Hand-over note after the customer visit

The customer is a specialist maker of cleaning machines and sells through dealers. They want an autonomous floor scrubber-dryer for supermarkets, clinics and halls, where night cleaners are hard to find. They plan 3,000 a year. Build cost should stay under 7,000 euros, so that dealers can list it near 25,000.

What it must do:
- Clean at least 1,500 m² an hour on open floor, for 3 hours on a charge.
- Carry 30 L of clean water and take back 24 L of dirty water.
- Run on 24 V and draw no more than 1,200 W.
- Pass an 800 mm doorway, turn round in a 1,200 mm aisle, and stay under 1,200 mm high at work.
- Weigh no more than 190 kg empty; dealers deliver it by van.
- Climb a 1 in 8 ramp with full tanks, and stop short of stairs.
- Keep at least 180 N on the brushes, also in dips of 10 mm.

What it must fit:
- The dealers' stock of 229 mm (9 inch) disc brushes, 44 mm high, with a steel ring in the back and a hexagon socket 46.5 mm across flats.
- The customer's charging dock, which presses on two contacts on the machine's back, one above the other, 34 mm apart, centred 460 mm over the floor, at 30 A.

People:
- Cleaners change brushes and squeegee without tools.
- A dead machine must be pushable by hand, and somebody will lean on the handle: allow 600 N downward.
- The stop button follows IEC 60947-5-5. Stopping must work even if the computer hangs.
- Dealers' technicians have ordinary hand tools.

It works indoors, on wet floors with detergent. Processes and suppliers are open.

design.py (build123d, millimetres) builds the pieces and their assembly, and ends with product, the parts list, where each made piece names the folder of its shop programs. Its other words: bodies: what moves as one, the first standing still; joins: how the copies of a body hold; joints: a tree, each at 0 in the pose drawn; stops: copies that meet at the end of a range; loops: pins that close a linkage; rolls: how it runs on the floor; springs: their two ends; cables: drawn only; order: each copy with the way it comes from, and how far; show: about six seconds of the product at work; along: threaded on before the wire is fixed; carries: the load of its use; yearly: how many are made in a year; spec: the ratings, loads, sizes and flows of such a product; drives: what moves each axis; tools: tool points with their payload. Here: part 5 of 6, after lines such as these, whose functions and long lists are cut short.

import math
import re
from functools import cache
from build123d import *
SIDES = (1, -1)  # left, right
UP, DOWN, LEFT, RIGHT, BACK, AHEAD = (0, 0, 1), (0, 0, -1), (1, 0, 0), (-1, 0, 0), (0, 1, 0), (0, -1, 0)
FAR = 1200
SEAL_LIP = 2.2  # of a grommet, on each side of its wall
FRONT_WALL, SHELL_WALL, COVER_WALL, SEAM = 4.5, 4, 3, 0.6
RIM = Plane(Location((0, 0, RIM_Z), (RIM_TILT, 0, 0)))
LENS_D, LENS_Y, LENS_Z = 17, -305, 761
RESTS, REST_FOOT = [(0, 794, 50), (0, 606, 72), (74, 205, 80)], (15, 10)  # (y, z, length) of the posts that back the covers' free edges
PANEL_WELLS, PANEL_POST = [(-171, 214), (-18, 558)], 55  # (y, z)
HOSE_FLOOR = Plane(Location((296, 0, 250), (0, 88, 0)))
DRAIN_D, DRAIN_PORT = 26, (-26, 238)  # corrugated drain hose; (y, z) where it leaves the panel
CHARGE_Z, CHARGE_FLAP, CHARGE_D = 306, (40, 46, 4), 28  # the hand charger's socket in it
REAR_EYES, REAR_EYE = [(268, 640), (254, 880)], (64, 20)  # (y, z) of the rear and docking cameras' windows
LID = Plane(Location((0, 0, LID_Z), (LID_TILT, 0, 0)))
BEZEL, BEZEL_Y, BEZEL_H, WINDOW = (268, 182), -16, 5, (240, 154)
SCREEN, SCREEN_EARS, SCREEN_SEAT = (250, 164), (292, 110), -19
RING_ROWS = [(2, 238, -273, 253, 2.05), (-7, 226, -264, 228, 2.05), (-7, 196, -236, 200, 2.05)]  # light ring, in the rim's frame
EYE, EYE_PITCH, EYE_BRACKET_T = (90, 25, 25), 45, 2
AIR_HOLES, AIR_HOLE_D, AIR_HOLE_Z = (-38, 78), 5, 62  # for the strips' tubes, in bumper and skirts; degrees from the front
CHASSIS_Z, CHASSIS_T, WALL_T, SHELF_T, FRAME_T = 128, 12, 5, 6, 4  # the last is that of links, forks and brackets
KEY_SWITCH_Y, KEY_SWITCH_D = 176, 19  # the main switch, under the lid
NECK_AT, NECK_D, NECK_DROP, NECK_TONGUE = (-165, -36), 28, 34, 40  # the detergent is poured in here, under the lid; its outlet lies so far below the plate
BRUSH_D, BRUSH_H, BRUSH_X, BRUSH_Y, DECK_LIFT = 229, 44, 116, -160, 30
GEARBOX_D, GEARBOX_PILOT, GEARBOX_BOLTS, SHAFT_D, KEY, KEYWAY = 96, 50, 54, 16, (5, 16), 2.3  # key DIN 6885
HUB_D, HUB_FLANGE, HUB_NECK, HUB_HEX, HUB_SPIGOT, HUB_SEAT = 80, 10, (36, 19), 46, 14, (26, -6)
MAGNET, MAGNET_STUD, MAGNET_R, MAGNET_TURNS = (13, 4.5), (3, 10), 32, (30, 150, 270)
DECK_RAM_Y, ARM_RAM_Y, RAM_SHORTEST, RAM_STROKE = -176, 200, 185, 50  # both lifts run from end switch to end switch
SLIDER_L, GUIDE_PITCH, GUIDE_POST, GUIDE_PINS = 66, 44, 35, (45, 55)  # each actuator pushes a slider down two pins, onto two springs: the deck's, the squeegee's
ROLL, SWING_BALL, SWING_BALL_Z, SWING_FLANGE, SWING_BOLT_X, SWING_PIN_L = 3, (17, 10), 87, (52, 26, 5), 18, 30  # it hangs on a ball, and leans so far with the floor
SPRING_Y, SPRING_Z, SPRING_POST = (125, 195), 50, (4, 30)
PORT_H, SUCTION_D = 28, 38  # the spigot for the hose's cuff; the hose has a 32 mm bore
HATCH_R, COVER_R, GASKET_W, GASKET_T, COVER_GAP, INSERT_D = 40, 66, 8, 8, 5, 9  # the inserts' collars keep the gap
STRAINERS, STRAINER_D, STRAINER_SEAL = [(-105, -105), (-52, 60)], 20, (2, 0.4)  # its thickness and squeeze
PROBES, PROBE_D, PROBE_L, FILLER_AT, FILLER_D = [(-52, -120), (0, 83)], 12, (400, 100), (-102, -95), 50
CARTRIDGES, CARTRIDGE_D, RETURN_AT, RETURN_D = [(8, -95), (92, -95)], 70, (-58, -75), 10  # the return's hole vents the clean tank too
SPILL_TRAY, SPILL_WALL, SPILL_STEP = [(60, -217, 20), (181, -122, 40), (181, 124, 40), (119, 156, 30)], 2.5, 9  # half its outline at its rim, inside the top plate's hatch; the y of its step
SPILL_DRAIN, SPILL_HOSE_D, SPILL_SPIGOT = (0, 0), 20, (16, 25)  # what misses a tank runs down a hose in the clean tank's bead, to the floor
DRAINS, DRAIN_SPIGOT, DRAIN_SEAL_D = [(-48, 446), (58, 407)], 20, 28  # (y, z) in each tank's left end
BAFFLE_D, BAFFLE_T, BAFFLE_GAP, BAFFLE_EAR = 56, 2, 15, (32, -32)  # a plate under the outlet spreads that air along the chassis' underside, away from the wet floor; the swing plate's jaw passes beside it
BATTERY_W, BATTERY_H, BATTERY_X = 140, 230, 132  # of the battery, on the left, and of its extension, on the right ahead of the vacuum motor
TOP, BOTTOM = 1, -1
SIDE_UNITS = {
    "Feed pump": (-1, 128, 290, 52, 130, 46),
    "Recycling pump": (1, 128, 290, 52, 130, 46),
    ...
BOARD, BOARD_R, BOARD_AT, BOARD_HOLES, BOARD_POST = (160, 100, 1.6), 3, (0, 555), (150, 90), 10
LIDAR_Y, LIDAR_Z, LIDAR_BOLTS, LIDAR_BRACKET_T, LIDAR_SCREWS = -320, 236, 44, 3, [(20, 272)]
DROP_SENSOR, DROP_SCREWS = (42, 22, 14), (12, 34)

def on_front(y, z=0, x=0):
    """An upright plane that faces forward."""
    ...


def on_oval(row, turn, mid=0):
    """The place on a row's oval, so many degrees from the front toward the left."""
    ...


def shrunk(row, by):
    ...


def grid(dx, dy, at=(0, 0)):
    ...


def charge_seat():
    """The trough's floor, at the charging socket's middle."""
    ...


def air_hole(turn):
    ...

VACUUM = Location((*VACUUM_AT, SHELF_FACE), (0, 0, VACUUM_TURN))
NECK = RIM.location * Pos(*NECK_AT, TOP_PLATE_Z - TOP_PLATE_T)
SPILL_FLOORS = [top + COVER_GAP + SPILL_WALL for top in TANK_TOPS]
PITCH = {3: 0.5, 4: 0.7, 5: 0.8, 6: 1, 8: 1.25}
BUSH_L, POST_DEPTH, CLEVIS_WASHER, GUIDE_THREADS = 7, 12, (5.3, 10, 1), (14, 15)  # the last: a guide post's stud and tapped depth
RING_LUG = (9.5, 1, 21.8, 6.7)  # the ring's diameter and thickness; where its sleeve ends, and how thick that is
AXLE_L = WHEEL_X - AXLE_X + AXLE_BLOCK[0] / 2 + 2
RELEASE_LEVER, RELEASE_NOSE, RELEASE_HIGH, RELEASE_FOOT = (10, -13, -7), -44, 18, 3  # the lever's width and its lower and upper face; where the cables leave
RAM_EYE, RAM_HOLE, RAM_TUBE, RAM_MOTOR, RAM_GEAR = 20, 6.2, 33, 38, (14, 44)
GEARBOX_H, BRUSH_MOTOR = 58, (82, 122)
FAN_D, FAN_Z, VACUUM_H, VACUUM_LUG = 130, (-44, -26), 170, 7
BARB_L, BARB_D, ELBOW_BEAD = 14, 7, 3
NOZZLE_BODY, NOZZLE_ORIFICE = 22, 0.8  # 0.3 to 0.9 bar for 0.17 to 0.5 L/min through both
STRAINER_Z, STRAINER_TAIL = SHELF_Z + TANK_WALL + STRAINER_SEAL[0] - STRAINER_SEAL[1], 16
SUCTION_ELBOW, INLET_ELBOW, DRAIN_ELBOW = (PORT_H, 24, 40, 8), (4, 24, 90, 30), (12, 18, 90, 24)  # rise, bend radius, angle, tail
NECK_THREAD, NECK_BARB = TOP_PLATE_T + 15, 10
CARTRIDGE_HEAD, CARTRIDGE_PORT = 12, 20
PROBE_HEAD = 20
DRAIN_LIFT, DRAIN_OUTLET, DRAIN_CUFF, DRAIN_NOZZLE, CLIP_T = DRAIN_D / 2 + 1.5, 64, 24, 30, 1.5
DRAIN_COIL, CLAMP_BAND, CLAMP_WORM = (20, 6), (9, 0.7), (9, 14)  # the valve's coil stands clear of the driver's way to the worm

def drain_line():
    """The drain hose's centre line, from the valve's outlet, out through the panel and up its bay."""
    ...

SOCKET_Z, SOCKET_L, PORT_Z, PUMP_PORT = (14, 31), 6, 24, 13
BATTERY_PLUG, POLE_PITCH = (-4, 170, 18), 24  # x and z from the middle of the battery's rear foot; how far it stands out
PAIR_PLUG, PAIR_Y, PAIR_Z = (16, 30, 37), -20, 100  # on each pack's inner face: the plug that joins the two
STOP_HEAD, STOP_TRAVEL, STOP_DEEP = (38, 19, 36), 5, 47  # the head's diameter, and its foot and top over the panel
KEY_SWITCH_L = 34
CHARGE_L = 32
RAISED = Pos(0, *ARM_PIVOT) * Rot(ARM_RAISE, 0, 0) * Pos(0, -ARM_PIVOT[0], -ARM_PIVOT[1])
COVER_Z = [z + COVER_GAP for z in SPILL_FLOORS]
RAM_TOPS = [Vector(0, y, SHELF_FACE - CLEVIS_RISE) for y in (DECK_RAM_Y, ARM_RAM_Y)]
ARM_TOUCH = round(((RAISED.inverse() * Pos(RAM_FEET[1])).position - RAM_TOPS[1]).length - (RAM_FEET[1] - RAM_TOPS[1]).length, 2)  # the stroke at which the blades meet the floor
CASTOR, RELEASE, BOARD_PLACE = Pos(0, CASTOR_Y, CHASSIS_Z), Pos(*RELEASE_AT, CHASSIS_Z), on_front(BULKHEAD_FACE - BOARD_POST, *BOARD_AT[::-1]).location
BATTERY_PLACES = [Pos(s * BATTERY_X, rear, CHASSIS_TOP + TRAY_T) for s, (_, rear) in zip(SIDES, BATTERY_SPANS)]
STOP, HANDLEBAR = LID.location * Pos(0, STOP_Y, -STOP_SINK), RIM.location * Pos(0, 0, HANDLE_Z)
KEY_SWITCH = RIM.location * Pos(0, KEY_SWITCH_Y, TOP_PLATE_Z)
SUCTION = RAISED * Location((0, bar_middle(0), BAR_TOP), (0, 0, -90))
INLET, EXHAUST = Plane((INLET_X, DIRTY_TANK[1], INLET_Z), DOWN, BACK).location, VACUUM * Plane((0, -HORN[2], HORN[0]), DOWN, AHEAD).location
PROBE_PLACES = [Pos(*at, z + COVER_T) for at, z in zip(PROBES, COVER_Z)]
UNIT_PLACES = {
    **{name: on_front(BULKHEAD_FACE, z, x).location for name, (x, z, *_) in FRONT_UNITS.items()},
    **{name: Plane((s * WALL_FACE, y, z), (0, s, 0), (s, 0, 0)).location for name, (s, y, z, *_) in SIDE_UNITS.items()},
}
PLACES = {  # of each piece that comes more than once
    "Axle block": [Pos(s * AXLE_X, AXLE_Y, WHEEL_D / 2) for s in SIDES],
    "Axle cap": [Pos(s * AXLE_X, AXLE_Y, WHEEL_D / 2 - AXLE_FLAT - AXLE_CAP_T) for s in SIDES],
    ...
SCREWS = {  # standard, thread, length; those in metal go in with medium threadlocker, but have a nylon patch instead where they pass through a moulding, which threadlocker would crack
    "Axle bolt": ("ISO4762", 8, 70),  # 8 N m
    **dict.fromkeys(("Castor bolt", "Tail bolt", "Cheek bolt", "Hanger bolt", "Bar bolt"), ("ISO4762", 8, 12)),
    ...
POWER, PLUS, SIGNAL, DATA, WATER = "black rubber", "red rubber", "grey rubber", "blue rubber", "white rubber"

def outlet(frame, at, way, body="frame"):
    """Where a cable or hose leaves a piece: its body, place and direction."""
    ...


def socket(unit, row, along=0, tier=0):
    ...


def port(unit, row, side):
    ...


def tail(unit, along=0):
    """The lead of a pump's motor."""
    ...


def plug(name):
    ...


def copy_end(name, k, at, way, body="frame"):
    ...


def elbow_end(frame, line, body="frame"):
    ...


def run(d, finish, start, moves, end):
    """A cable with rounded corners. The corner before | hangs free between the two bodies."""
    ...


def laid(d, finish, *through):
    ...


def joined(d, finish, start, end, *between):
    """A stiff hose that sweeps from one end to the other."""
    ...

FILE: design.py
def battery_pole(side, pin=0):
    """Plus is 1, minus -1; between them lie the pins of CAN (1) and of the remote switch (-1)."""
    x, z, out = BATTERY_PLUG
    return outlet(BATTERY_PLACES[0], (x - side * POLE_PITCH / 2 - pin * POLE_PITCH / 6, out, z), BACK)


def pair_lead(d, finish, side):
    """From the extension to the battery: plus is 1, minus -1, and CAN with the wake line 0."""
    wide, long, _ = PAIR_PLUG
    ends = [outlet(at, (-s * (BATTERY_W + wide) / 2, PAIR_Y - s * long / 2, PAIR_Z + side * POLE_PITCH / 2), (0, -s, 0)) for s, at in zip(SIDES, BATTERY_PLACES)]
    return run(d, finish, ends[1], "y70 x", ends[0])


def charge_pole(x, y):
    """At the back of the hand charger's socket: plus, minus and the pilot switch."""
    return outlet(charge_seat().location, (x, y, -CHARGE_L), DOWN)


def axle_end(k, aside):
    """A hub motor's lead and its brake's release cable leave its hollow axle side by side."""
    return copy_end("Wheel stator", k, (aside, 0, -AXLE_L), DOWN)


def release_end(side):
    return outlet(RELEASE, (side * 6, RELEASE_NOSE, sum(RELEASE_LEVER[1:]) / 2), AHEAD)


def cartridge_port(k, side):
    return copy_end("Filter cartridge", k, (0, side * CARTRIDGE_PORT, CARTRIDGE_HEAD + BARB_L), UP)


def drain_run(k):
    _, y, _, _, height, _ = SIDE_UNITS["Drain valve"]
    inlet = outlet(UNIT_PLACES["Drain valve"], (DRAINS[k][0] - y, height / 2 + BARB_L, PORT_Z), BACK)
    return joined(DRAIN_D, POWER, elbow_end(PLACES["Drain elbow"][k], DRAIN_ELBOW), inlet)


def air_tube(turn):
    """Where a safety edge's tube comes in through the bumper or a skirt."""
    at = air_hole(turn)
    return "frame", at.origin, -at.z_dir


def tether():
    """The drain cock's strap: it loops from the nozzle back to the hose's cuff."""
    top, way = drain_line() @ 1, drain_line() % 1
    aside = way.cross(Vector(1, -1, 0)).normalized()
    spots = [(4, DRAIN_NOZZLE, way), (19, DRAIN_NOZZLE + 18, aside), (34, DRAIN_NOZZLE - 4, -way), (DRAIN_D / 2, -6, -aside - way)]
    return laid(4, POWER, *[("frame", top + aside * a + way * b, heading) for a, b, heading in spots])


MOTOR_GLAND, RAM_GLAND = (0, 0, GEARBOX_H + BRUSH_MOTOR[1] + 8), (RAM_MOTOR / 2 + 3, RAM_MOTOR / 2, sum(RAM_GEAR) / 2)
NOZZLE_TIP, STRAINER_TIP, LUG_END = (0, 0, NOZZLE_BODY + BARB_L), (0, 0, -STRAINER_TAIL - BARB_L), (RING_LUG[2], 0, 2.8)
CABLES = [
    # 24 V power
    run(8, PLUS, battery_pole(1), "z381 y-40 x128y-100 y-170 y-180z326 y xz", socket("Fuse block", TOP, -22)),
    run(8, POWER, battery_pole(-1), "z390 y-170 y-180z335 y x z", socket("Fuse block", TOP, -40)),
    pair_lead(6, PLUS, 1),
    pair_lead(6, POWER, -1),
    pair_lead(4, DATA, 0),
    run(7, PLUS, socket("Fuse block", BOTTOM, -40), "x", socket("Contactor", BOTTOM, 20)),
    run(6, PLUS, socket("Contactor", TOP, -20), "z", socket("Wheel driver", BOTTOM, -25)),
    run(6, PLUS, socket("Contactor", TOP, 20), "z285 y-285 x z330 y z", socket("Cleaning driver", BOTTOM, -56)),
    run(6, POWER, socket("Fuse block", TOP, -6), "y-320 z335 x y", socket("Wheel driver", BOTTOM, 56)),
    run(6, POWER, socket("Fuse block", TOP, 43), "y-285 z y", socket("Cleaning driver", BOTTOM, 43)),
    run(6, PLUS, copy_end("Charging lug", 1, LUG_END, LEFT), "x100 y220 z395 y-175 x185 z160 y x z", socket("Fuse block", BOTTOM, 10)),
    run(6, POWER, copy_end("Charging lug", 2, LUG_END, LEFT), "y-195 x190 z y x", socket("Fuse block", BOTTOM, 25)),
    run(6, PLUS, charge_pole(6, -5), "x-220 z200 y z150 x", socket("Fuse block", BOTTOM, -24)),
    run(6, POWER, charge_pole(-6, -5), "x-220 y-115 x220 z225 y z150 x", socket("Fuse block", BOTTOM, -8)),
    run(5, POWER, socket("Fuse block", TOP, 32), "z290 x190 z370 y-280 x z y", socket("Converter", BOTTOM, 10)),
    run(5, POWER, socket("Fuse block", TOP, 22), "y-285 z x y", plug("Supply")),
    run(4, SIGNAL, outlet(KEY_SWITCH, (0, 0, -KEY_SWITCH_L), DOWN), "y250 x50 z420 xy z", battery_pole(0, -1)),
    # Motors, each with its sensor and brake cores
    run(7, POWER, axle_end(1, 4), "y15 x-53 y68 z175 y-105 x-140 z325 y x", socket("Wheel driver", BOTTOM, 35)),
    run(7, POWER, axle_end(2, 4), "x-100y82 x-53 z190 y-110 x-65y-150 y-190 z325 x y", socket("Wheel driver", BOTTOM, -5)),
    run(7, POWER, copy_end("Brush motor", 1, MOTOR_GLAND, UP, "deck"), "z388 x55 | z335 y-295 x y z", socket("Cleaning driver", BOTTOM, -10)),
    run(7, POWER, copy_end("Brush motor", 2, MOTOR_GLAND, UP, "deck"), "z388 x-55 | z335 y-295 z400 x z y", socket("Cleaning driver", BOTTOM, -25)),
    run(7, POWER, outlet(VACUUM, (0, 0, -VACUUM_H), DOWN), "x-53 y-215 x45 z340 y-305 x y z", socket("Cleaning driver", BOTTOM, 15)),
    # Stop circuit
    run(5, SIGNAL, outlet(STOP, (0, 0, -STOP_DEEP), DOWN, "lid"), "x-40 y80 x-100 | y182 x-40 z890 x-145 y140 x-215 z850 y100 z820 x-222z780 z710 y-100 x-215y-140 y-197 x-175 y-240 x-105 z490 y-295 x y", socket("Safety relay", TOP, -14, 1)),
    run(5, SIGNAL, socket("Pressure switch", TOP), "x-265 z385 x-55 z325 y x", socket("Safety relay", BOTTOM, -14)),
    run(4, SIGNAL, socket("Contactor", TOP, -7), "y-270 x z y", socket("Safety relay", BOTTOM, -5)),
    run(4, SIGNAL, release_end(0), "y-120 z290 y-210 z325 x50 y x", socket("Safety relay", BOTTOM, 14)),
    run(4, SIGNAL, charge_pole(0, 7), "y-205 x-215 z y x", socket("Safety relay", BOTTOM, -14, 1)),
    run(4, SIGNAL, copy_end("Drop sensor", 1, (DROP_SENSOR[0], 0, 0), LEFT), "z250 x-15 y-295 x z345 y", socket("Safety relay", BOTTOM, 14, 1)),
    run(4, SIGNAL, copy_end("Drop sensor", 2, (DROP_SENSOR[0], 0, 0), LEFT), "z315 y-290 z x y", socket("Safety relay", BOTTOM, 0, 1)),
    run(4, SIGNAL, socket("Safety relay", BOTTOM, 5), "y-280 z310 x y", socket("Wheel driver", BOTTOM, 46)),
    run(5, POWER, socket("Safety relay", TOP), "y-280 z", plug("Safety relay")),
    run(4, SIGNAL, socket("Safety relay", TOP, 14), "z495 x55 y-275 x z y", plug("Relay status")),
    # Control board
    run(4, POWER, copy_end("Actuator housing", 1, RAM_GLAND, LEFT, "deck housing"), "x-44 | z300 y-215 z340 y-260 x z y", plug("Deck actuator")),
    run(4, POWER, copy_end("Actuator housing", 2, RAM_GLAND, LEFT, "arm housing"), "x44 | z300 y150 z395 y-210 x-50 z340 y-270 z470 x z y", plug("Arm actuator")),
    run(4, POWER, tail("Feed pump"), "x-265 y90 x-220 z440 y-230 z485 x-190 y-260 x z y", plug("Feed pump")),
    run(4, POWER, tail("Recycling pump"), "z195 y-232 x205 z x95 y-265 x y", plug("Recycling pump")),
    run(4, SIGNAL, tail("Dosing unit", -PUMP_PORT), "x-265 y35 x-220 z y-232 x-95 y-265 x y", plug("Dosing unit")),
    run(4, SIGNAL, outlet(UNIT_PLACES["Feed valve"], (0, 0, 52), UP), "y-50 x-220 y-210 z355 y x z", plug("Feed valve")),
    run(4, SIGNAL, outlet(UNIT_PLACES["Drain valve"], (DRAIN_COIL[0], DRAIN_COIL[1] + 18, 52), BACK), "x215 z550 y-235 x175 z y-270 x y", plug("Drain valve")),
    run(4, SIGNAL, socket("Contactor", TOP, 5), "y-270 z x", plug("Contactor")),
    run(4, SIGNAL, socket("Fuse block", BOTTOM, 42), "x195 z215 y-285 x155 z525 y x z", plug("Charger")),
    run(3, DATA, battery_pole(0, 1), "z390 y-210 z342 y-265 z570 x z", plug("Battery")),
    run(4, SIGNAL, outlet(PROBE_PLACES[0], (0, 0, PROBE_HEAD), UP), "x-82 y-69.5 x-115 z857 x-215 z700 y-195 x-185 y-235 x-110 z y-265 x", plug("Clean probe")),
    run(4, SIGNAL, outlet(PROBE_PLACES[1], (0, 0, PROBE_HEAD), UP), "y-10 x-120 z857 y-64.5 x-215 z690 y-195 x-185 y-235 x-115 z y-270 x", plug("Recovery probe")),
    run(4, SIGNAL, outlet(RIM.location, on_oval(shrunk(RING_ROWS[1], 3.5), -50) - Vector(0, 0, COVER_WALL + 2), DOWN), "x-140 y-205 z840 y-235 z750 x y-285 z", plug("LED strip")),
    run(3, DATA, socket("Computer", TOP, 12, 1), "x40 y-285 x z", plug("Computer")),
    run(3, DATA, socket("Wheel driver", BOTTOM, -56), "z360 y-265 z465 x z", plug("Drivers")),
    run(3, DATA, socket("Wheel driver", BOTTOM, 15), "z360 y-265 x y", socket("Cleaning driver", BOTTOM, -41)),
    # Computer
    run(4, POWER, socket("Converter", TOP, -15), "yz640 z757 x", socket("Computer", TOP, 78, 1)),
    run(4, POWER, socket("Converter", TOP, 20), "y-275 x y", socket("Router", TOP, -8)),
    run(4, DATA, socket("Router", TOP, 8), "z700 yz720 z757 x", socket("Computer", TOP, -78, 1)),
    run(4, SIGNAL, socket("Speaker", TOP), "z560 x215z600 z690 y-195 x185 y-235 x110 z745 yz765 z790 x", socket("Computer", TOP, 54, 1)),
    run(5, DATA, outlet(Pos(0, LIDAR_Y, LIDAR_Z), (0, 30, -24), BACK), "y-235 x-40 z320 y-285 z x y", socket("Computer", TOP, -80)),
    run(4, DATA, copy_end("Depth camera", 1, (EYE[0] / 2, 0, -EYE[2] / 2), LEFT), "y-285 x125 y-242 x155 y-210 z380 y-165 x225 y x195 z615 x120 z x", socket("Computer", TOP, 80)),
    run(4, DATA, copy_end("Depth camera", 2, (-EYE[0] / 2, 0, -EYE[2] / 2), RIGHT), "y-285 x-130 y-215 z180 x-180 y-250 z375 x y-280 z y", socket("Computer", TOP, -62)),
    run(4, DATA, copy_end("Depth camera", 3, (-EYE[0] / 2, 0, -EYE[2] / 2), RIGHT), "x70 z x y", socket("Computer", TOP, 36)),
    run(3, DATA, outlet(on_front(LENS_Y, LENS_Z).location, (0, 4, -24), DOWN), "y x z", socket("Computer", TOP, -25, 1)),
    run(3, DATA, copy_end("Rear camera", 1, (REAR_EYE[0] / 2 + 6, 0, -7), LEFT), "y215 z680 x-175 y175 x-215 y-195 x-185 y-233 x-140 z770 x-115 x-90y x", socket("Computer", TOP, -54, 1)),
    run(3, DATA, copy_end("Rear camera", 2, (0, 0, -14), DOWN), "y195 x-175 y165 x-200 y-45 z830 y-170 z855 x-115 y z815 x-140 z790 x z", socket("Computer", TOP, -44)),
    run(5, POWER, outlet(LID.location, (15, BEZEL_Y + SCREEN[1] / 2, -12), BACK, "lid"), "x140 z975 | y130 x40 y182 z890 x145 y140 x215 z820 y-115 z860 y-160 x135 y x95 z820 x140 z780 x z", socket("Computer", TOP, 60)),
    # Bowden cables that lift the wheels' brakes
    run(5, POWER, release_end(1), "y z", axle_end(1, -4)),
    run(5, POWER, release_end(-1), "y25 x-105 y z", axle_end(2, -4)),
    # Clean water and detergent to the brushes
    run(9, WATER, copy_end("Strainer", 1, STRAINER_TIP, DOWN), "x-252 y10 y65z420 xy z", port("Feed pump", TOP, -1)),
    run(9, WATER, port("Feed pump", TOP, 1), "y z", port("Feed valve", TOP, -1)),
    run(12, WATER, outlet(NECK, (2 - NECK_D / 2 - BARB_L, 0, -NECK_DROP), RIGHT), "x-261 xyz", port("Dosing unit", TOP, 0)),
    run(9, WATER, port("Dosing unit", BOTTOM, 1), "y z", port("Feed valve", TOP, 1)),
    run(9, WATER, copy_end("Nozzle", 1, NOZZLE_TIP, UP, "deck"), "x188z390 x142y-112 | z322 xy-102 z y", port("Feed valve", BOTTOM, 1)),
    run(9, WATER, copy_end("Nozzle", 2, NOZZLE_TIP, UP, "deck"), "z365 x-242 | xy-114z162 y z", port("Feed valve", BOTTOM, -1)),
    # Recovered water through both filters back into the clean tank
    run(9, WATER, copy_end("Strainer", 2, STRAINER_TIP, DOWN), "z311 y-111 x256 z445 xy z", port("Recycling pump", TOP, -1)),
    run(9, WATER, port("Recycling pump", TOP, 1), "z465 y-67 z857 x142 z925 xy z", cartridge_port(2, -1)),
    run(9, WATER, cartridge_port(2, 1), "x", cartridge_port(1, 1)),
    run(9, WATER, cartridge_port(1, -1), "xy z", outlet(Pos(*RETURN_AT, COVER_Z[0]), (0, 0, -50), UP)),
    # Safety edges; the tubes of those at the sides have slack enough to lay a skirt aside
    run(4, POWER, air_tube(AIR_HOLES[0]), "y-205 z120 x-180 z390 y x z", socket("Pressure switch", BOTTOM, 6)),
    run(4, POWER, air_tube(AIR_HOLES[1]), "x290 y-180 z120 x160 y-210 z390 x-45 y x z", socket("Pressure switch", BOTTOM)),
    run(4, POWER, air_tube(-AIR_HOLES[1]), "x-290 y-130 z150 y-100 x y z", socket("Pressure switch", BOTTOM, -6)),
    # Suction, spill and drain: hoses of 32, 16 and 19 mm bore, clamped on spigots of 32, 16 and 20. The suction hose is 750 long, and its bow gives the 706 that it needs with the squeegee down and swung
    joined(SUCTION_D, POWER, elbow_end(SUCTION, SUCTION_ELBOW, "squeegee"), elbow_end(INLET * Pos(0, 0, SEAL_LIP), INLET_ELBOW), elbow_end(SUCTION, (*SUCTION_ELBOW[:3], 32), "squeegee"),
           ("frame", (-46, 244, 325), (-0.6, -0.05, 1)), ("frame", (-101, 241, 464), UP), ("frame", (-49, 233, 595), (0.8, -0.3, 1)), ("frame", (7, 225, 645), (1.4, 0, 1))),
    joined(SPILL_HOSE_D, POWER, outlet(Pos(*SPILL_DRAIN, SPILL_FLOORS[0]), (0, 0, -SPILL_WALL - SPILL_SPIGOT[1]), DOWN), outlet(Pos(*SPILL_DRAIN, CHASSIS_Z), (0, 0, -10), UP)),
    drain_run(0),
    drain_run(1),
    tether(),
]


# ---------------------------------------------------------------- Product

ORANGE, CHARCOAL, FRAME_PAINT, STAINLESS = "#f7920a paint", "#343538 plastic", "dark grey paint", "stainless steel"
MADE = [  # material, finish, pieces
    ("ABS", ORANGE, ["Front shell", "Brow", "Rear shell"]),
    ("ABS", CHARCOAL, ["Left panel", "Right panel", "Rear cover", "Lid", "Grip pocket", "Bumper", "Left skirt", "Right skirt", "Left fender", "Right fender", "Left cap", "Right cap", "Spill tray"]),
    ("PC", "#ff3b1f plastic", ["Light ring"]),
    ("acrylic", "#6c727c plastic", ["Pad"]),
    ("acrylic", "clear", ["Clean cover", "Recovery cover"]),
    ("HDPE", "#4a4c50 plastic", ["Clean tank", "Recovery tank"]),
    ("PVC", "grey plastic", ["Standpipe"]),
    ("rubber NR", "#d4172b plastic", ["Front blade", "Rear blade"]),
    ("foam", "black rubber", ["Tank gasket"]),  # closed-cell EPDM
    ("mild steel S235", FRAME_PAINT, ["Chassis", "Left wall", "Right wall", "Bulkhead", "Shelf", "Rear plate", "Bumper arm"]),
    ("structural steel S355", FRAME_PAINT, ["Top plate", "Bumper bar"]),  # its cold-forming quality, S355MC
    ("structural steel S355", "zinc steel", ["Axle cap"]),
    ("mild steel S235", "#2c2d30 paint", ["Handlebar", "Handle stem"]),
    ("mild steel S235", "zinc steel", ["Frame cheek", "Deck cheek", "Link", "Hanger", "Squeegee arm", "Swing plate", "Battery tray", "Extension tray", "Hold down", "Lidar bracket", "Camera bracket", "Drip roof", "Exhaust baffle"]),
    ("stainless steel 304", STAINLESS, ["Deck plate", "Front band", "Rear band", "Centring spring", "Deck spring", "Arm spring"]),
    ("aluminium 6061-T6", "aluminium", ["Axle block", "Brush hub"]),
    ("aluminium 6063-T6", "aluminium", ["Clevis", "Slider"]),
    ("aluminium A380", "aluminium", ["Squeegee bar"]),
    ("brass C260", "brass", ["Charging strip"]),
    ("FR4", "green plastic", ["Control board"]),
]


def thread(male, d, start, end, at=(0, 0), pitch=None):
    return {"male": male, "d": d, "pitch": pitch or PITCH[d], "from": [*at, start], "to": [*at, end]}


def sold(what, material, finish, grams, *threads):
    return {"bought": what, "material": material, "finish": finish, "grams": grams, **({"threads": list(threads)} if threads else {})}


HUB_MOTOR = "brushless hub servo motor 24 V 150 W, 170 mm wheel, with encoder and spring brake with cable release"
SWIVEL_CASTOR = "pressed-steel plate castor with flush axle, 100 mm polyurethane wheel, 150 kg"
FIXED_CASTOR = "pressed-steel fixed castor, 80 mm polyurethane wheel, 108 high, 100 kg"
BRAKE_LEVER = "latching brake release lever for two Bowden cables, with a switch"
SWING_BEARING = "flanged spherical plain bearing 10 mm, two M5 holes, plastic"
SHUT_OFF = "shut-off float: 36 mm ball in its cage, with return bend for 32 mm pipe"
DETERGENT_FILLER = "remote filler neck M28 with 10 mm barb, nut and screw cap"
ACTUATOR = f"electric linear actuator 24 V, 750 N, 12 mm/s, stroke {RAM_STROKE}, {RAM_SHORTEST} retracted, self-locking, with end switches and potentiometer"
GEAR_MOTOR = "planetary gear motor 24 V 150 W, 12:1, 270 rpm, sealed 16 mm shaft"
VACUUM_MOTOR = "bypass vacuum motor 24 V 400 W, 18 kPa, with a lip seal in its 32 mm inlet"
STOP_BUTTON = "emergency stop button 22 mm, 38 mm head, twist release, 2 NC"
MAIN_SWITCH = "key switch 19 mm, off-on, 24 V 2 A, with its nut"
CHARGE_SOCKET = "panel charging socket 24 V 40 A, M28, with flap, nut and a pilot switch, 2 NC, that the plug opens"
TORQUE_HINGE = "friction hinge with long leaf and stop, 60 wide, 3 N m"
MONITOR = "open-frame touch monitor 10.1 inch, 12 V 8 W"
PLAIN_BUSH = sold("flanged plain bush 10 x 12 x 7, flange 18, plastic", "filled pa6", "dark grey plastic", 0.6)
PUMP = sold("diaphragm pump 24 V 30 W, 4 L/min, with 2 bar bypass", "PP and steel", "black plastic", 650)
BOUGHT = {
    **{name: {"bought": f"{standard} {'' if standard == 'TAPPING' else 'M'}{d}x{length}", "finish": STAINLESS} for name, (standard, d, length) in SCREWS.items()},
    "Panel screw": {"bought": "ISO7380 M5x10", "finish": "blackened steel"},
    "Swing nut": {"bought": "ISO4032 M8"},  # jammed against the tapped plate, as are the next two and the rollers'
    "Guide nut": {"bought": "ISO4032 M8"},
    "Pitch nut": {"bought": "ISO4032 M8"},
    "Stop screw nut": {"bought": "ISO7040 M8"},
    "Stop washer": sold("washer M8 DIN 125, PTFE", "ptfe", "white plastic", 0.5),  # the swing plate slides on them
    "Charging lock nut": {"bought": "ISO7040 M5"},
    "Magnet nut": {"bought": "ISO10511 M3"},
    "Roller nut": {"bought": "ISO4032 M6"},
    "Clip nut": {"bought": "ISO4032 M5"},
    "Clevis washer": {"bought": "ISO7089 M5"},
    "Pivot clip": {"bought": "DIN6799 8"},
    "Actuator clip": {"bought": "DIN6799 5"},
    "Hub magnet": sold("sealed pot magnet 13 x 4.5 with M3x10 stud, 40 N", "steel and neodymium magnet", "chrome", 5, thread(True, MAGNET_STUD[0], MAGNET[1], MAGNET[1] + MAGNET_STUD[1])),
    "Tank insert": sold("knurled closed-end heat-set insert M6 with 5 mm collar", "brass", "brass", 6, thread(False, 6, COVER_GAP, COVER_GAP - 11.5)),
    "Charging lug": sold("insulated cable lug, 6 mm2 wire, M5 hole", "copper, tinned", "tin", 1.6),
    "Charging sleeve": sold("spacer sleeve 5.3 x 10 x 4", "brass", "brass", 1.9),
    "Charging washer": sold("large washer ISO7093 M5, 15 x 1.2", "brass", "brass", 1.6),
    "Charging spring washer": sold("conical spring washer DIN6796 5, pressed flat", "stainless steel", STAINLESS, 0.7),
    "Hub washer": sold("large washer ISO7093 M8, 24 x 2", "stainless steel", STAINLESS, 6),
    "Key": sold("parallel key DIN6885 A 5 x 5 x 16", "stainless steel", STAINLESS, 3),
    "Pivot pin": sold("grooved clevis pin 10 x 80 for an E-clip", "stainless steel", STAINLESS, 52),
    "Actuator pin": sold("grooved clevis pin 6 x 35 for an E-clip", "stainless steel", STAINLESS, 9),
    "Pivot bush": PLAIN_BUSH,
    "Slider bush": PLAIN_BUSH,
    "Guide post": sold(f"male-female hexagon standoff M8 x {GUIDE_POST} + {GUIDE_THREADS[0]}", "stainless steel", STAINLESS, 40, thread(True, 8, 0, -GUIDE_THREADS[0]), thread(False, 8, GUIDE_POST, GUIDE_POST - GUIDE_THREADS[1])),
    **{f"{lift} guide pin": sold(f"shoulder screw 10 x {n}, M8, ISO 7379", "stainless steel", STAINLESS, round(15 + 0.6 * n), thread(True, 8, 0, -13)) for lift, n in zip(("Deck", "Arm"), GUIDE_PINS)},
    "Swing bearing": sold(SWING_BEARING, "filled pa6", "black plastic", 8),
    "Swing ball": sold(SWING_BEARING, "acetal", "white plastic", 2),
    "Swing spacer": sold("spacer sleeve 10.2 x 14 x 20", "stainless steel", STAINLESS, 11),
    "Swing pin": sold(f"shoulder screw 10 x {SWING_PIN_L}, M8, ISO 7379", "stainless steel", STAINLESS, 33, thread(True, 8, 0, -13)),
    "Roller axle": sold("shoulder screw 8 x 16, M6, ISO 7379", "stainless steel", STAINLESS, 14, thread(True, 6, 0, -11)),
    "Skirt stud": sold("slotted pan head shoulder screw DIN 923 M5 x 3", "stainless steel", STAINLESS, 4, thread(True, 5, 0, -7)),
    "Tray screw": sold("slotted pan head shoulder screw DIN 923 M6 x 2.5", "stainless steel", STAINLESS, 6, thread(True, 6, 0, -9)),
    "Roller": sold("plain-bore wheel 41 x 16, polyurethane", "polyurethane", "grey plastic", 23),
    "Spring post": sold(f"post for tension springs M4, {SPRING_POST[1]} long", "stainless steel", STAINLESS, 4, thread(True, 4, 0, -FRAME_T)),
    "Squeegee knob": sold("star knob 40, M8x20 stud, DIN 6336", "pa6 and steel", "black plastic", 30, thread(True, 8, 0, -20)),
    "Cover knob": sold("star knob 32, M6x25 stud, DIN 6336", "pa6 and steel", "black plastic", 18, thread(True, 6, 0, -25)),
    "Board post": sold("male-female hexagon standoff M3 x 10 + 6", "brass", "brass", 2.2, thread(True, 3, 0, -6), thread(False, 3, BOARD_POST, BOARD_POST - 6)),
    "Baffle post": sold(f"male-female hexagon standoff M4 x {BAFFLE_GAP} + 6", "stainless steel", STAINLESS, 4.5, thread(True, 4, 0, -6), thread(False, 4, BAFFLE_GAP, 4)),
    "Panel post": sold("male-female hexagon standoff M5 x 55 + 6", "steel", "zinc steel", 23, thread(True, 5, 0, -6), thread(False, 5, PANEL_POST, PANEL_POST - POST_DEPTH)),
    **{f"{name} rest post": sold(f"male-female hexagon standoff M4 x {n} + 6", "steel", "zinc steel", round(n / 3), thread(True, 4, 0, -6), thread(False, 4, n, n - POST_DEPTH)) for name, (_, _, n) in zip(("Upper", "Middle", "Lower"), RESTS)},
    "Rest foot": sold("rubber foot with stud 15 x 10, M4 x 10", "rubber", "black rubber", 4, thread(True, 4, 0, -10)),
    "Chassis grommet": sold("rubber grommet 40 x 32, 12 mm panel", "rubber EPDM", "black rubber", 12),
    "Bulkhead grommet": sold("rubber grommet 40 x 32, 5 mm panel", "rubber EPDM", "black rubber", 7),
    "Lid grommet": sold("rubber grommet 20 x 12, 6 mm panel", "rubber EPDM", "black rubber", 3),
    "Nose grommet": sold("rubber grommet 20 x 12, 12 mm panel", "rubber EPDM", "black rubber", 4),
    "Wall grommet": sold("rubber grommet 20 x 12, 5 mm panel", "rubber EPDM", "black rubber", 3),
    "Tray grommet": sold("rubber grommet 20 x 12, 2.5 mm panel", "rubber EPDM", "black rubber", 2),
    "Deck skirt": sold("clip-on splash skirt for 6 mm plate, 70 high, 1150 long", "rubber EPDM", "black rubber", 190),
    "Window edging": sold("rubber U edging for 5 mm sheet, 500 long", "rubber EPDM", "black rubber", 18),
    "Strainer seal": sold("flat rubber washer 20 x 42 x 2", "rubber EPDM", "black rubber", 2.5),
    "Stem washer": sold("flat rubber washer 18 x 22 x 2", "rubber EPDM", "black rubber", 0.3),
    "Filler plug": sold("rubber bung 50 mm with pull tab", "rubber EPDM", "black rubber", 16),
    "Standpipe seal": sold("pipe grommet 40 x 32, 6 mm wall", "rubber EPDM", "black rubber", 8),
    "Drain seal": sold("pipe grommet 28 x 20, 6 mm wall", "rubber EPDM", "black rubber", 5),
    "Handle plug": sold("domed plug for tube 25 x 25 x 2", "polyethylene", "#2c2d30 plastic", 5),
    "Hose clip": sold("nylon snap clip 26 mm, M5", "pa6", "black plastic", 2),
    "Wheel stator": sold(HUB_MOTOR, "steel and copper", "steel", 2000),
    "Wheel rotor": sold(HUB_MOTOR, "aluminium, steel and magnets", "aluminium", 1700),
    "Tyre": sold(HUB_MOTOR, "polyurethane rubber", "grey rubber", 430),
    "Wheel bearing inner ring": sold(HUB_MOTOR, "bearing steel", "steel", 30),
    "Wheel bearing outer ring": sold(HUB_MOTOR, "bearing steel", "steel", 39),
    "Castor plate": sold(SWIVEL_CASTOR, "zinc steel", "zinc steel", 295),
    "Castor fork": sold(SWIVEL_CASTOR, "zinc steel", "zinc steel", 304),
    "Castor wheel": sold(SWIVEL_CASTOR, "rubber", "grey", 198),
    "Tail fork": sold(FIXED_CASTOR, "zinc steel", "zinc steel", 380),
    "Tail wheel": sold(FIXED_CASTOR, "polyurethane", "grey plastic", 100),
    "Release base": sold(BRAKE_LEVER, "pa6 and steel", "black plastic", 50),
    "Release lever": sold(BRAKE_LEVER, "zinc die-cast", "red paint", 70),
    "Actuator housing": sold(ACTUATOR, "aluminium and zinc", "aluminium", 700),
    "Actuator rod": sold(ACTUATOR, "stainless steel", "chrome", 240),
    "Brush motor": sold(GEAR_MOTOR, "steel and aluminium", "black paint", 4300, *[thread(False, 6, 0, 12, at) for at in grid(GEARBOX_BOLTS, GEARBOX_BOLTS)]),
    "Brush shaft": sold(GEAR_MOTOR, "stainless steel", STAINLESS, 150, thread(False, 8, HUB_SEAT[1] + 0.5, HUB_SEAT[1] + 12.5)),
    "Brush": sold("disc brush 229 mm (9 inch) with steel keeper ring and hexagon drive", "steel, PP and nylon", "#d8d8d0 plastic", 700),
    "Nozzle": sold(f"metering nozzle M10x1 with 0.2 bar check valve and {NOZZLE_ORIFICE} mm orifice, hose 6 mm", "brass", "brass", 30, thread(True, 10, 0, -8, pitch=1)),
    "Vacuum motor": sold(VACUUM_MOTOR, "steel and pa6", "black plastic", 2300),
    "Impeller": sold(VACUUM_MOTOR, "aluminium", "aluminium", 120),
    "Exhaust elbow": sold("hose elbow 34 mm bore, 90 degrees", "rubber EPDM", "black rubber", 35),
    "Exhaust filter": sold("in-line HEPA filter, 36 mm inlet", "PP and glass fibre", "white plastic", 130),
    "Strainer": sold("tank outlet strainer M20 x 1.5 with sealing flange", "stainless steel", STAINLESS, 140, thread(True, STRAINER_D, 0, -STRAINER_TAIL, pitch=1.5)),
    "Filter cartridge": sold("in-tank filter with 10 inch cartridge, 100 and 50 micron", "PP", "white plastic", 420),
    "Filter bag": sold("mesh filter bag with 32 mm collar", "PP", "white plastic", 45),
    "Float cage": sold(SHUT_OFF, "PVC", "white plastic", 70),
    "Float ball": sold(SHUT_OFF, "PP, hollow", "white plastic", 8),
    "Detergent neck": sold(DETERGENT_FILLER, "PP", "white plastic", 14, thread(True, NECK_D, 0, NECK_THREAD, pitch=1.5)),
    "Detergent nut": sold(DETERGENT_FILLER, "PP", "white plastic", 2, thread(False, NECK_D, -5, 0, pitch=1.5)),
    "Detergent cap": sold(DETERGENT_FILLER, "PP", "green plastic", 5, thread(False, NECK_D, -9, 0, pitch=1.5)),
    "Level probe": sold(f"capacitive level probe M12, {PROBE_L[0]} long, 24 V, output 0-10 V, with plug", "PP and stainless steel", "black plastic", 70, thread(True, PROBE_D, 0, -12, pitch=1)),
    "Full probe": sold(f"capacitive level switch M12 with sealing collar, {PROBE_L[1]} long, 24 V, with plug", "PP and stainless steel", "black plastic", 35, thread(True, PROBE_D, 0, -12, pitch=1)),
    "Suction elbow": sold("screw-on cuff for 32 mm suction hose, 40 degrees, with a thumb-screw clamp", "rubber EPDM", "black rubber", 40),

    "Inlet elbow": sold("barbed tank elbow 32 mm", "PP", "black plastic", 22),
    "Drain elbow": sold("barbed tank elbow 20 mm", "PP", "black plastic", 9),
    "Drain hose": {**sold("corrugated drain hose 19 mm with cuffs", "TPE", "black rubber", 80), "tube": DRAIN_D},
    "Drain cap": sold("twist drain cock for 19 mm hose, with tether and clamp", "PP", "black plastic", 12),
    "Drain clamp": sold("worm-drive hose clamp 20-32, 9 wide, DIN 3017", "stainless steel", STAINLESS, 14),
    "Front strip": sold("air-wave safety edge, EPDM, self-adhesive", "rubber EPDM", "black rubber", 190),
    "Left strip": sold("air-wave safety edge, EPDM, self-adhesive", "rubber EPDM", "black rubber", 75),
    "Right strip": sold("air-wave safety edge, EPDM, self-adhesive", "rubber EPDM", "black rubber", 75),
    "Battery": sold("LiFePO4 battery 24 V 90 Ah with protection, thermistor, current shunt, CAN, 100 A plug and a fused 30 A plug for a parallel pack", "steel-cased cells", "#2a3a55 paint", 20000),
    "Extension battery": sold("LiFePO4 battery 24 V 30 Ah for parallel use, with protection, thermistor, current shunt, CAN and fused 30 A plug", "steel-cased cells", "#2a3a55 paint", 8000),
    "Battery pad": sold("self-adhesive pad 36 x 15 x 4, closed-cell EPDM", "foam", "black rubber", 0.5),
    "Key switch": sold(MAIN_SWITCH, "zinc die-cast", "chrome", 40, thread(True, KEY_SWITCH_D, 0, -16, pitch=1)),
    "Key switch nut": sold(MAIN_SWITCH, "brass", "chrome", 5, thread(False, KEY_SWITCH_D, -3, 0, pitch=1)),
    "Charge socket": sold(CHARGE_SOCKET, "pa6 and brass", CHARCOAL, 45, thread(True, CHARGE_D, 0, -14, pitch=1.5)),
    "Charge socket nut": sold(CHARGE_SOCKET, "pa6", "black plastic", 3, thread(False, CHARGE_D, -5, 0, pitch=1.5)),
    "Contactor": sold("DC contactor 24 V 100 A with mirror contact", "pa6 and copper", "black plastic", 400),
    "Safety relay": sold("configurable safety relay 24 V, six two-channel inputs with cross-fault detection, feedback loop, 3 contacts of 8 A", "pa6 and copper", "#f5c400 plastic", 260),
    "Fuse block": sold("fuse block 24 V with 80 A main fuse, branch fuses, 40 A charge fuse, charge diode with sense tap and negative bus", "pa6 and copper", "black plastic", 350),
    "Speaker": sold("speaker 8 ohm 3 W", "ABS", "black plastic", 60),
    "Wheel driver": sold("two-channel servo driver 24 V, 2 x 20 A peak, with brake outputs and safe torque off, CAN", "aluminium", "black paint", 600),
    "Cleaning driver": sold("three-channel motor driver 24 V, 3 x 25 A, CAN", "aluminium", "aluminium", 600),
    "Converter": sold("DC converter 24 V to 12 V, 10 A", "aluminium", "aluminium", 220),
    "Router": sold("4G and Wi-Fi router 12 V 5 W", "steel", "black paint", 140),
    "Computer": sold("fanless computer 12 V 45 W with inertial sensor, CAN, USB and Ethernet", "aluminium", "dark grey paint", 1500),
    "Feed pump": PUMP,
    "Recycling pump": PUMP,
    "Feed valve": sold("solenoid valve 24 V 5 W with mixing manifold, 6 mm barbs", "PP", "white plastic", 160),
    "Drain valve": sold("two-way solenoid valve 24 V 6 W, normally shut, with non-return flap and tee, 20 mm barbs", "PP", "grey plastic", 380),
    "Dosing unit": sold("detergent dosing pump 24 V 5 W with bottle", "PP", "white plastic", 350),
    "Pressure switch": sold("two-channel air-wave switch 24 V for safety edges, 2 NC", "ABS", "black plastic", 30),
    "Lidar": sold("2D lidar 270 degrees, 12 V 3 W, Ethernet", "aluminium and PC", "black plastic", 250, *[thread(False, 4, 0, -8, at) for at in grid(LIDAR_BOLTS, LIDAR_BOLTS)]),
    "Depth camera": sold("stereo depth camera 90 x 25 x 25, USB 5 V 3 W", "aluminium and glass", "#8d9096 plastic", 75, *[thread(False, 3, -EYE[2], 6 - EYE[2], (k * EYE_PITCH / 2, 0)) for k in SIDES]),
    "Brow camera": sold("colour camera with 17 mm lens barrel, USB 5 V 1 W", "aluminium and glass", "black plastic", 25),
    "Rear camera": sold("infrared camera module, USB 5 V 2 W, self-adhesive face", "PC and glass", "black plastic", 35),
    "Drop sensor": sold("laser distance sensor 24 V, 2 m, 5 ms, with step detection and two safety outputs", "ABS", "black plastic", 25),
    "LED strip": sold("flexible RGB LED strip 24 V 10 W, self-adhesive", "silicone", "white plastic", 35),
    "Touchscreen": sold(MONITOR, "steel and glass", "black plastic", 950),
    "Display glass": sold(MONITOR, "glass", "#55638a plastic", 74),
    "Stop body": sold(STOP_BUTTON, "pa6", "black plastic", 14, thread(True, 22, -13, -0.5, pitch=1.5)),
    "Stop head": sold(STOP_BUTTON, "pa6", "red plastic", 14),
    "Stop nut": sold(STOP_BUTTON, "pa6", "grey plastic", 4, thread(False, 22, -6, 0, pitch=1.5)),
    "Stop contacts": sold(STOP_BUTTON, "pa6", "grey plastic", 28),
    "Stop ring": sold("emergency stop legend ring 70 mm, self-adhesive", "PVC", "#f5c400 plastic", 3),
    "Hinge base": sold(TORQUE_HINGE, "zinc die-cast", "black paint", 85),
    "Hinge leaf": sold(TORQUE_HINGE, "zinc die-cast", "black paint", 170),
}


def each(*names):
    """All copies of these pieces."""
    return [f"{name}-{k + 1}" for name in names for k in range(len(PLACES.get(name, [0])))]


def some(name, *numbers):
    return [f"{name}-{k}" for k in numbers]


def nth(k, *names):
    """Those copies of pieces that belong to the kth of two like units."""
    return [copy for name in names for half in [len(PLACES[name]) // 2] for copy in each(name)[(k - 1) * half:k * half]]


def listed(v):
    return [round(c, 4) + 0 for c in v]


def axis_of(at):
    return listed(at.z_axis.direction)


def put(copies, way, travel=FAR):
    return {"put": copies, "from": listed(way), "travel": travel}


def led(copies, *moves):
    return {"put": copies, "path": [listed(move) for move in moves]}


def driven(name, *numbers, travel=None):
    """Steps for screws, nuts and the like, each along its own axis; those that are parallel go in together."""
    ways = {}
    for k in numbers or range(1, len(PLACES[name]) + 1):
        ways.setdefault(tuple(axis_of(PLACES[name][k - 1])), []).append(f"{name}-{k}")
    return [put(copies, way, travel or (SCREWS[name][2] + 8 if name in SCREWS else FAR)) for way, copies in ways.items()]


def clipped(pin, clip, k):
    return [put(some(pin, k), LEFT, 90), put(some(clip, k), PLACES[clip][k - 1].x_axis.direction, 20)]


def group(name, first, *steps):
    return {"group": name, "steps": [{"put": first}, *steps]}


def posts(k, up):
    return [put(nth(k, "Guide post"), up), put(nth(k, "Guide nut"), -Vector(up))]


def sprung(k, lift, up):
    """The steps that set a lift's springs, slider and actuator on its guide posts."""
    return [
        put(each(f"{lift} spring"), up), group(f"{lift} slider", nth(k, "Slider"), put(nth(k, "Slider bush"), up)), put([f"@{lift} slider"], up), put(each(f"{lift} guide pin"), up),
        put(nth(k, "Actuator housing", "Actuator rod"), up), *clipped("Actuator pin", "Actuator clip", k),
    ]


def hinge(name, on, moves, at, axis, **more):
    return {"name": name, "type": "hinge", "on": on, "moves": moves, "at": listed(at), "axis": listed(axis), **more}


def slide(name, on, moves, at, axis, travel, **more):
    return {"name": name, "type": "slide", "on": on, "moves": moves, "at": listed(at), "axis": listed(axis), "range": [0, round(travel, 2)], **more}


def stroke(name, k, lift):
    return slide(name, f"{lift} housing", f"{lift} rod", RAM_TOPS[k], axis_of(PLACES["Actuator rod"][k]), RAM_STROKE)


def lifts(deck, arm):
    """Both actuators' strokes on a level floor; what they run on after touching it goes into the springs."""
    return {"deck lift": deck, "deck float": max(deck - DECK_LIFT, 0), "squeegee lift": arm, "squeegee float": round(max(arm - ARM_TOUCH, 0), 2)}


ARM_UP, ARM_BACK = RAISED.z_axis.direction, RAISED.y_axis.direction
HANDS, LIFTS = ((1, "left"), (2, "right")), ((1, "deck"), (2, "arm"))
WHEEL_PIECES = ("Wheel stator", "Wheel rotor", "Tyre", "Wheel bearing inner ring", "Wheel bearing outer ring")
ORDER = [
    {"put": each("Chassis")},
    put(each("Axle block"), DOWN),
    *[put(nth(k, *WHEEL_PIECES), DOWN) for k, _ in HANDS],
    put(each("Axle cap"), DOWN), *driven("Axle bolt"),
    put(each("Castor plate", "Castor fork", "Castor wheel"), DOWN),
    *[led(some("Castor bolt", k), (0, 0, -14), (3 * at.position.X, 0, 0)) for k, at in enumerate(PLACES["Castor bolt"], 1)],
    *[put(nth(k, "Tail fork", "Tail wheel"), DOWN) for k, _ in HANDS], *driven("Tail bolt"),
    put(each("Frame cheek"), UP), *driven("Cheek bolt"),
    put(each("Hanger"), DOWN), *driven("Hanger bolt"),
    put(each("Chassis grommet", "Nose grommet"), UP),
    put(each("Release base", "Release lever"), DOWN), *driven("Release screw"),
    *[step for k, side in HANDS for step in (
        group(f"{side} camera", nth(k, "Camera bracket"), *driven("Depth camera", k), *driven("Camera screw", 2 * k - 1, 2 * k)),
        put([f"@{side} camera"], PLACES["Camera bracket"][k - 1].y_axis.direction))],
    *driven("Camera bracket screw"),
    group("bumper bar", each("Bumper bar"), put(nth(1, "Bumper arm"), UP)),
    put(["@bumper bar"], DOWN), put(nth(2, "Bumper arm"), DOWN), *driven("Bar bolt"),
    *driven("Baffle post"), put(each("Exhaust baffle"), DOWN), *driven("Baffle screw"),
    group("deck", each("Deck plate"), put(each("Deck cheek"), UP), *driven("Deck screw"), *driven("Nozzle"), put(each("Deck skirt"), UP), *posts(1, UP), *sprung(1, "Deck", UP)),
    put(["@deck"], DOWN),
    *[step for k in (1, 2) for step in (
        group(f"link {k}", some("Link", k), *[led(some("Pivot bush", n), PLACES["Pivot bush"][n - 1].z_axis.direction * 12, (0, 0, -100)) for n in range(4 * k - 3, 4 * k + 1)]),
        put([f"@link {k}"], UP),
        *clipped("Pivot pin", "Pivot clip", 2 * k - 1), *clipped("Pivot pin", "Pivot clip", 2 * k))],
    *[put(nth(k, "Brush motor", "Brush shaft"), UP) for k, _ in HANDS], *driven("Brush motor screw"), *driven("Key", travel=20),
    *[step for k, side in HANDS for step in (group(f"{side} hub", nth(k, "Brush hub"), put(nth(k, "Hub magnet"), DOWN), put(nth(k, "Magnet nut"), UP)), put([f"@{side} hub"], DOWN))],
    put(each("Hub washer"), DOWN), *driven("Hub screw"),
    group("swing plate", each("Swing plate"), put(some("Stop washer", 1), -ARM_UP), put(each("Stop screw"), -ARM_UP), put(some("Stop washer", 2), ARM_UP), put(each("Stop screw nut"), ARM_UP),
          *driven("Roller"), *driven("Roller axle"), *driven("Roller nut", travel=20)),
    group("arm", each("Squeegee arm"), *[led(some("Pivot bush", n), PLACES["Pivot bush"][n - 1].z_axis.direction * 12, (0, 0, 100)) for n in (9, 10)],
          put(each("Swing bearing", "Swing ball"), ARM_UP), *driven("Swing screw"), *posts(2, ARM_UP),
          put(each("Swing spacer"), -ARM_UP), put(["@swing plate"], -ARM_UP), put(each("Swing pin"), ARM_UP), put(each("Swing nut"), -ARM_UP), put(each("Pitch nut"), ARM_UP),
          *sprung(2, "Arm", ARM_UP), *driven("Spring post"), put(each("Centring spring"), LEFT)),
    put(["@arm"], BACK), *clipped("Pivot pin", "Pivot clip", 5),
    put(each("Battery tray", "Extension tray"), UP), *driven("Battery screw", 1, 2, 5, 6),
    *[group(f"hold down {k}", some("Hold down", k), put(some("Battery pad", k), DOWN, 20)) for k in (1, 2)],
    led(each("Extension battery"), (0, 22, 0), (0, 0, 400)), put(["@hold down 2"], UP), *driven("Battery screw", 7, 8), put(each("Exhaust filter"), UP),
    group("frame", each("Shelf"), put(each("Left wall"), LEFT), put(each("Right wall"), RIGHT), put(each("Bulkhead"), AHEAD), put(each("Rear plate"), BACK),
          *driven("Bulkhead grommet"), put(each("Wall grommet"), RIGHT), *driven("Window edging"), put(each("Clevis"), DOWN), *driven("Clevis washer"), *driven("Clevis screw"),
          put(each("Vacuum motor", "Impeller"), DOWN), *driven("Vacuum screw"), put(each("Exhaust elbow"), EXHAUST.z_axis.direction)),
    put(["@frame"], UP), *driven("Foot bolt"),
    *clipped("Actuator pin", "Actuator clip", 3), *clipped("Actuator pin", "Actuator clip", 4),
    put(each("Battery"), BACK), led(["@hold down 1"], (0, 0, 5), (0, 400, 0)), *driven("Battery screw", 3, 4),
    group("bumper", each("Bumper"), put(each("Front strip"), AHEAD)), put(["@bumper"], UP), *driven("Bumper screw"),
    put(each("Left fender"), LEFT), put(each("Right fender"), RIGHT), *driven("Skirt screw"), *driven("Skirt stud"),
    *[put(each(name), axis_of(at)) for name, at in UNIT_PLACES.items()], *driven("Unit screw"), *driven("Panel post"),
    *[step for name in ("Upper rest post", "Middle rest post", "Lower rest post", "Rest foot") for step in driven(name)],
    *driven("Board post"), put(each("Control board"), AHEAD), *driven("Board screw"),
    group("lidar", each("Lidar bracket"), put(each("Lidar"), DOWN), *driven("Lidar screw"), put(each("Drop sensor"), DOWN), *driven("Drop sensor screw")),
    put(["@lidar"], AHEAD), *driven("Lidar bracket screw"),
    group("roof", each("Drip roof"), *driven("Depth camera", 3), *driven("Camera screw", 5, 6)), put(["@roof"], AHEAD), *driven("Roof screw"),
    group("clean tank", each("Clean tank"), put(nth(1, "Tank insert"), UP), *driven("Drain seal", 1)), put(["@clean tank"], UP),
    group("recovery tank", each("Recovery tank"), put(nth(2, "Tank insert"), UP), put(some("Standpipe seal", 1), DOWN), *driven("Standpipe seal", 2), *driven("Drain seal", 2),
          led(each("Float cage", "Float ball"), (30, 0, 0), (0, 0, 300)), put(each("Standpipe"), DOWN)),  # the cage is held through the hatch while the pipe goes into it
    put(["@recovery tank"], UP), *driven("Strainer seal"), *driven("Strainer"), *driven("Drain elbow"), put(each("Inlet elbow"), BACK),
    group("top plate", each("Top plate"), put(each("Key switch", "Lid grommet"), RIM.z_dir), put(each("Key switch nut"), -RIM.z_dir),
          put(each("Detergent neck"), -RIM.z_dir), put(each("Detergent nut"), RIM.z_dir), put(each("Detergent cap"), RIM.z_dir)),
    put(["@top plate"], UP), *driven("Top plate screw"), *driven("Horn screw"),
    group("rear shell", each("Rear shell"), put(some("Rear camera", 2), AHEAD)), put(["@rear shell"], RIM.y_dir), *driven("Shell screw", 5, 6),
    group("handle", each("Handlebar"), put(each("Handle stem"), -RIM.y_dir), put(each("Stem washer"), -RIM.y_dir), *driven("Handle plug")), put(["@handle"], RIM.y_dir), *driven("Handle bolt"),
    put(each("Front shell"), AHEAD), *driven("Shell screw", 1, 2, 3, 4),  # once every lead is plugged in at the bulkhead and tested; those of lid and brow have a plug at their far end too
    group("brow", each("Brow"), put(each("Brow camera"), BACK)), put(["@brow"], AHEAD), led(each("Brow screw"), (0, 70, 0), (0, 0, 400)),
    group("drain hose", each("Drain hose"), put(each("Drain cap"), drain_line() % 1)),
    group("left panel", each("Left panel"), *driven("Hose clip"), *driven("Clip screw"), put(each("Clip nut"), -HOSE_FLOOR.z_dir), put(["@drain hose"], LEFT), put(each("Drain clamp"), RIGHT)),
    put(["@left panel"], LEFT), put(each("Right panel"), RIGHT), *driven("Panel screw"),  # the drain hose's clamp is now tightened from behind, before the rear cover goes on
    group("rear cover", each("Rear cover"), put(some("Rear camera", 1), AHEAD), *driven("Charging sleeve"), put(each("Charging strip"), BACK), *driven("Charging screw"),
          *[step for name in ("washer", "lug", "spring washer", "lock nut") for step in driven(f"Charging {name}")],
          put(each("Charge socket"), charge_seat().z_dir), put(each("Charge socket nut"), -charge_seat().z_dir, 40)),
    put(["@rear cover"], BACK), *driven("Cover screw"),
    group("spill tray", each("Spill tray"), put(nth(2, "Tank gasket"), DOWN)), put(["@spill tray"], UP), *driven("Tray screw", travel=20), *driven("Tray grommet", travel=20),  # its hose is on it, and is fed down with it
    group("light ring", each("Light ring"), put(each("LED strip"), -RIM.z_dir)), put(["@light ring"], RIM.z_dir), *driven("Ring screw"),
    led(each("Filter bag"), (0, -65, 0), (0, 0, 600)),  # bag and covers come out through the light ring every day
    *[step for k, tank, probe in ((1, "Clean", "Level"), (2, "Recovery", "Full")) for step in (
        group(f"{tank} cover", each(f"{tank} cover"), put(some("Tank gasket", k), DOWN), put(each(f"{probe} probe"), UP)), put([f"@{tank} cover"], UP))],
    *driven("Cover knob"),
    *driven("Filter cartridge"), put(each("Filler plug"), UP),
    group("lid", each("Lid"), put(each("Grip pocket"), -LID.y_dir), put(each("Pad"), LID.z_dir), put(each("Stop ring"), LID.z_dir), put(each("Touchscreen", "Display glass"), -LID.z_dir),
          put(each("Stop body", "Stop head"), LID.z_dir), put(each("Stop nut"), -LID.z_dir), put(each("Stop contacts"), -LID.z_dir),
          *[put(nth(k, "Hinge base", "Hinge leaf"), -LID.z_dir) for k, _ in HANDS], *driven("Lid screw")),
    put(["@lid"], RIM.z_dir), *driven("Hinge screw"),
    put(each("Brush"), DOWN),
    *[step for s, side in ((1, "Left"), (-1, "Right")) for step in (group(f"{side} skirt", each(f"{side} skirt"), put(each(f"{side} strip"), (s, 0, 0))), put([f"@{side} skirt"], (s, 0, 0)))],  # they come off for every change of brushes
    group("squeegee", each("Squeegee bar"), put(each("Front blade"), -ARM_BACK), put(each("Front band"), -ARM_BACK), put(each("Rear blade"), ARM_BACK), put(each("Rear band"), ARM_BACK), *driven("Band screw"),
          put(each("Left cap", "Right cap"), ARM_UP), *driven("Cap screw"), put(each("Suction elbow"), ARM_UP), *driven("Squeegee knob")),
    put(["@squeegee"], ARM_BACK),
]

product = {
    "name": "Autonomous floor scrubber-dryer",
    "yearly": 3000,
    "pieces": {**{name: {"folder": name.lower().replace(" ", "_"), "material": material, "finish": finish} for material, finish, names in MADE for name in names}, **BOUGHT},
    "bodies": {
        "frame": each("Chassis"),
        **{f"{side} wheel": nth(k, "Wheel rotor", "Tyre", "Wheel bearing outer ring") for k, side in HANDS},
        "castor fork": each("Castor fork"),
        "castor wheel": each("Castor wheel"),
        **{f"{side} tail wheel": nth(k, "Tail wheel") for k, side in HANDS},
        "lower link": some("Link", 1) + some("Pivot bush", 1, 2, 3, 4),
        "upper link": some("Link", 2) + some("Pivot bush", 5, 6, 7, 8),
        "deck": each("Deck plate", "Deck skirt", "Deck cheek", "Deck screw", "Deck guide pin", "Brush motor", "Brush motor screw", "Nozzle") + nth(1, "Guide post", "Guide nut") + some("Pivot pin", 2, 4) + some("Pivot clip", 2, 4),
        **{f"{side} brush": nth(k, "Brush shaft", "Key", "Brush hub", "Hub magnet", "Magnet nut", "Hub washer", "Hub screw", "Brush") for k, side in HANDS},
        **{f"{lift} {part}": some(f"Actuator {part}", k) for k, lift in LIFTS for part in ("housing", "rod")},
        **{f"{lift} slider": nth(k, "Slider", "Slider bush") + some("Actuator pin", k) + some("Actuator clip", k) for k, lift in LIFTS},
        "arm": each("Squeegee arm", "Arm guide pin", "Swing bearing", "Swing screw", "Stop screw", "Stop washer", "Stop screw nut", "Pitch nut") + nth(2, "Guide post", "Guide nut") + ["Spring post-1"] + some("Pivot bush", 9, 10),
        "swing ball": each("Swing ball"),
        "squeegee": each("Swing plate", "Swing pin", "Swing spacer", "Swing nut", "Roller axle", "Roller nut", "Squeegee bar", "Front blade", "Rear blade", "Front band", "Rear band", "Band screw", "Left cap", "Right cap", "Cap screw", "Squeegee knob", "Suction elbow") + ["Spring post-2"],
        **{f"{side} roller": nth(k, "Roller") for k, side in HANDS},
        "impeller": each("Impeller"),
        "float": each("Float ball"),
        "release lever": each("Release lever"),
        "lid": each("Lid", "Grip pocket", "Pad", "Touchscreen", "Display glass", "Stop body", "Stop nut", "Stop contacts", "Stop ring", "Hinge leaf", "Lid screw"),
        "stop head": each("Stop head"),
    },
    "joins": [
        *[[wall, plate, "weld"] for wall in each("Left wall", "Right wall") for plate in each("Bulkhead", "Shelf", "Rear plate")],  # MAG fillets
        ["Shelf-1", "Bulkhead-1", "weld"], ["Shelf-1", "Rear plate-1", "weld"],
        *[[piece, "Bumper bar-1", "weld"] for piece in nth(1, "Bumper arm")],
        *[[stem, "Handlebar-1", "weld"] for stem in each("Handle stem")],  # TIG
        *[[bush, holder, "press"] for bush, holder in zip(each("Pivot bush", "Slider bush"), 4 * ["Link-1"] + 4 * ["Link-2"] + 2 * ["Squeegee arm-1"] + 2 * ["Slider-1"] + 2 * ["Slider-2"])],
        *[[clip, pin, "snap"] for clip, pin in zip(each("Pivot clip", "Actuator clip"), each("Pivot pin", "Actuator pin"))],
        *[[f"Brush-{k}", magnet, "magnet"] for k, _ in HANDS for magnet in nth(k, "Hub magnet")],
        *[[grommet, "Chassis-1", "snap"] for grommet in each("Chassis grommet", "Nose grommet")],
        ["Wall grommet-1", "Right wall-1", "snap"], ["Deck skirt-1", "Deck plate-1", "snap"],
        *[[skirt, stud, "snap"] for skirt, stud in zip(2 * each("Left skirt", "Right skirt"), each("Skirt stud"))],
        *[[grommet, "Bulkhead-1", "snap"] for grommet in each("Bulkhead grommet")],
        *[[grommet, "Top plate-1", "snap"] for grommet in each("Lid grommet")],
        *[[edging, wall, "snap"] for edging, wall in zip(each("Window edging"), each("Left wall", "Right wall"))],
        *[[insert, f"{tank} tank-1", "press"] for k, tank in ((1, "Clean"), (2, "Recovery")) for insert in nth(k, "Tank insert")],  # hot: the wall melts into the knurl
        *[[gasket, cover, "glue"] for gasket, cover in zip(each("Tank gasket"), each("Clean cover", "Recovery cover") + 2 * each("Spill tray"))],
        *[[grommet, "Spill tray-1", "snap"] for grommet in each("Tray grommet")],
        *[[pad, strap, "glue"] for pad, strap in zip(each("Battery pad"), each("Hold down"))],
        ["Filler plug-1", "Clean cover-1", "press"],
        *[[cartridge, "Clean cover-1", "rests"] for cartridge in each("Filter cartridge")],
        *[[plug, "Handlebar-1", "press"] for plug in each("Handle plug")],
        *[[clip, "Drain hose-1", "clamp"] for clip in each("Hose clip")],  # the hose is pulled out of them to drain
        ["Drain clamp-1", "Drain hose-1", "clamp"],
        *[join for seal, tank, pipe in zip(each("Standpipe seal", "Drain seal"), ("Recovery", "Recovery", "Clean", "Recovery"), each("Standpipe", "Inlet elbow", "Drain elbow"))
          for join in ([seal, f"{tank} tank-1", "snap"], [pipe, seal, "press"])],
        ["Float cage-1", "Standpipe-1", "glue"], ["Filter bag-1", "Inlet elbow-1", "press"],
        ["Exhaust elbow-1", "Vacuum motor-1", "press"], ["Exhaust filter-1", "Exhaust elbow-1", "press"], ["Exhaust filter-1", "Chassis grommet-2", "press"],
        ["Suction elbow-1", "Squeegee bar-1", "press"], ["Drain hose-1", "Drain valve-1", "press"], ["Drain cap-1", "Drain hose-1", "press"],  # each under a hose clamp
        ["Front strip-1", "Bumper-1", "glue"], ["Left strip-1", "Left skirt-1", "glue"], ["Right strip-1", "Right skirt-1", "glue"],
        ["Brow camera-1", "Brow-1", "glue"], ["Rear camera-1", "Rear cover-1", "glue"], ["Rear camera-2", "Rear shell-1", "glue"], ["LED strip-1", "Light ring-1", "glue"],
        ["Grip pocket-1", "Lid-1", "glue"], ["Pad-1", "Lid-1", "glue"], ["Stop ring-1", "Lid-1", "glue"],
    ],
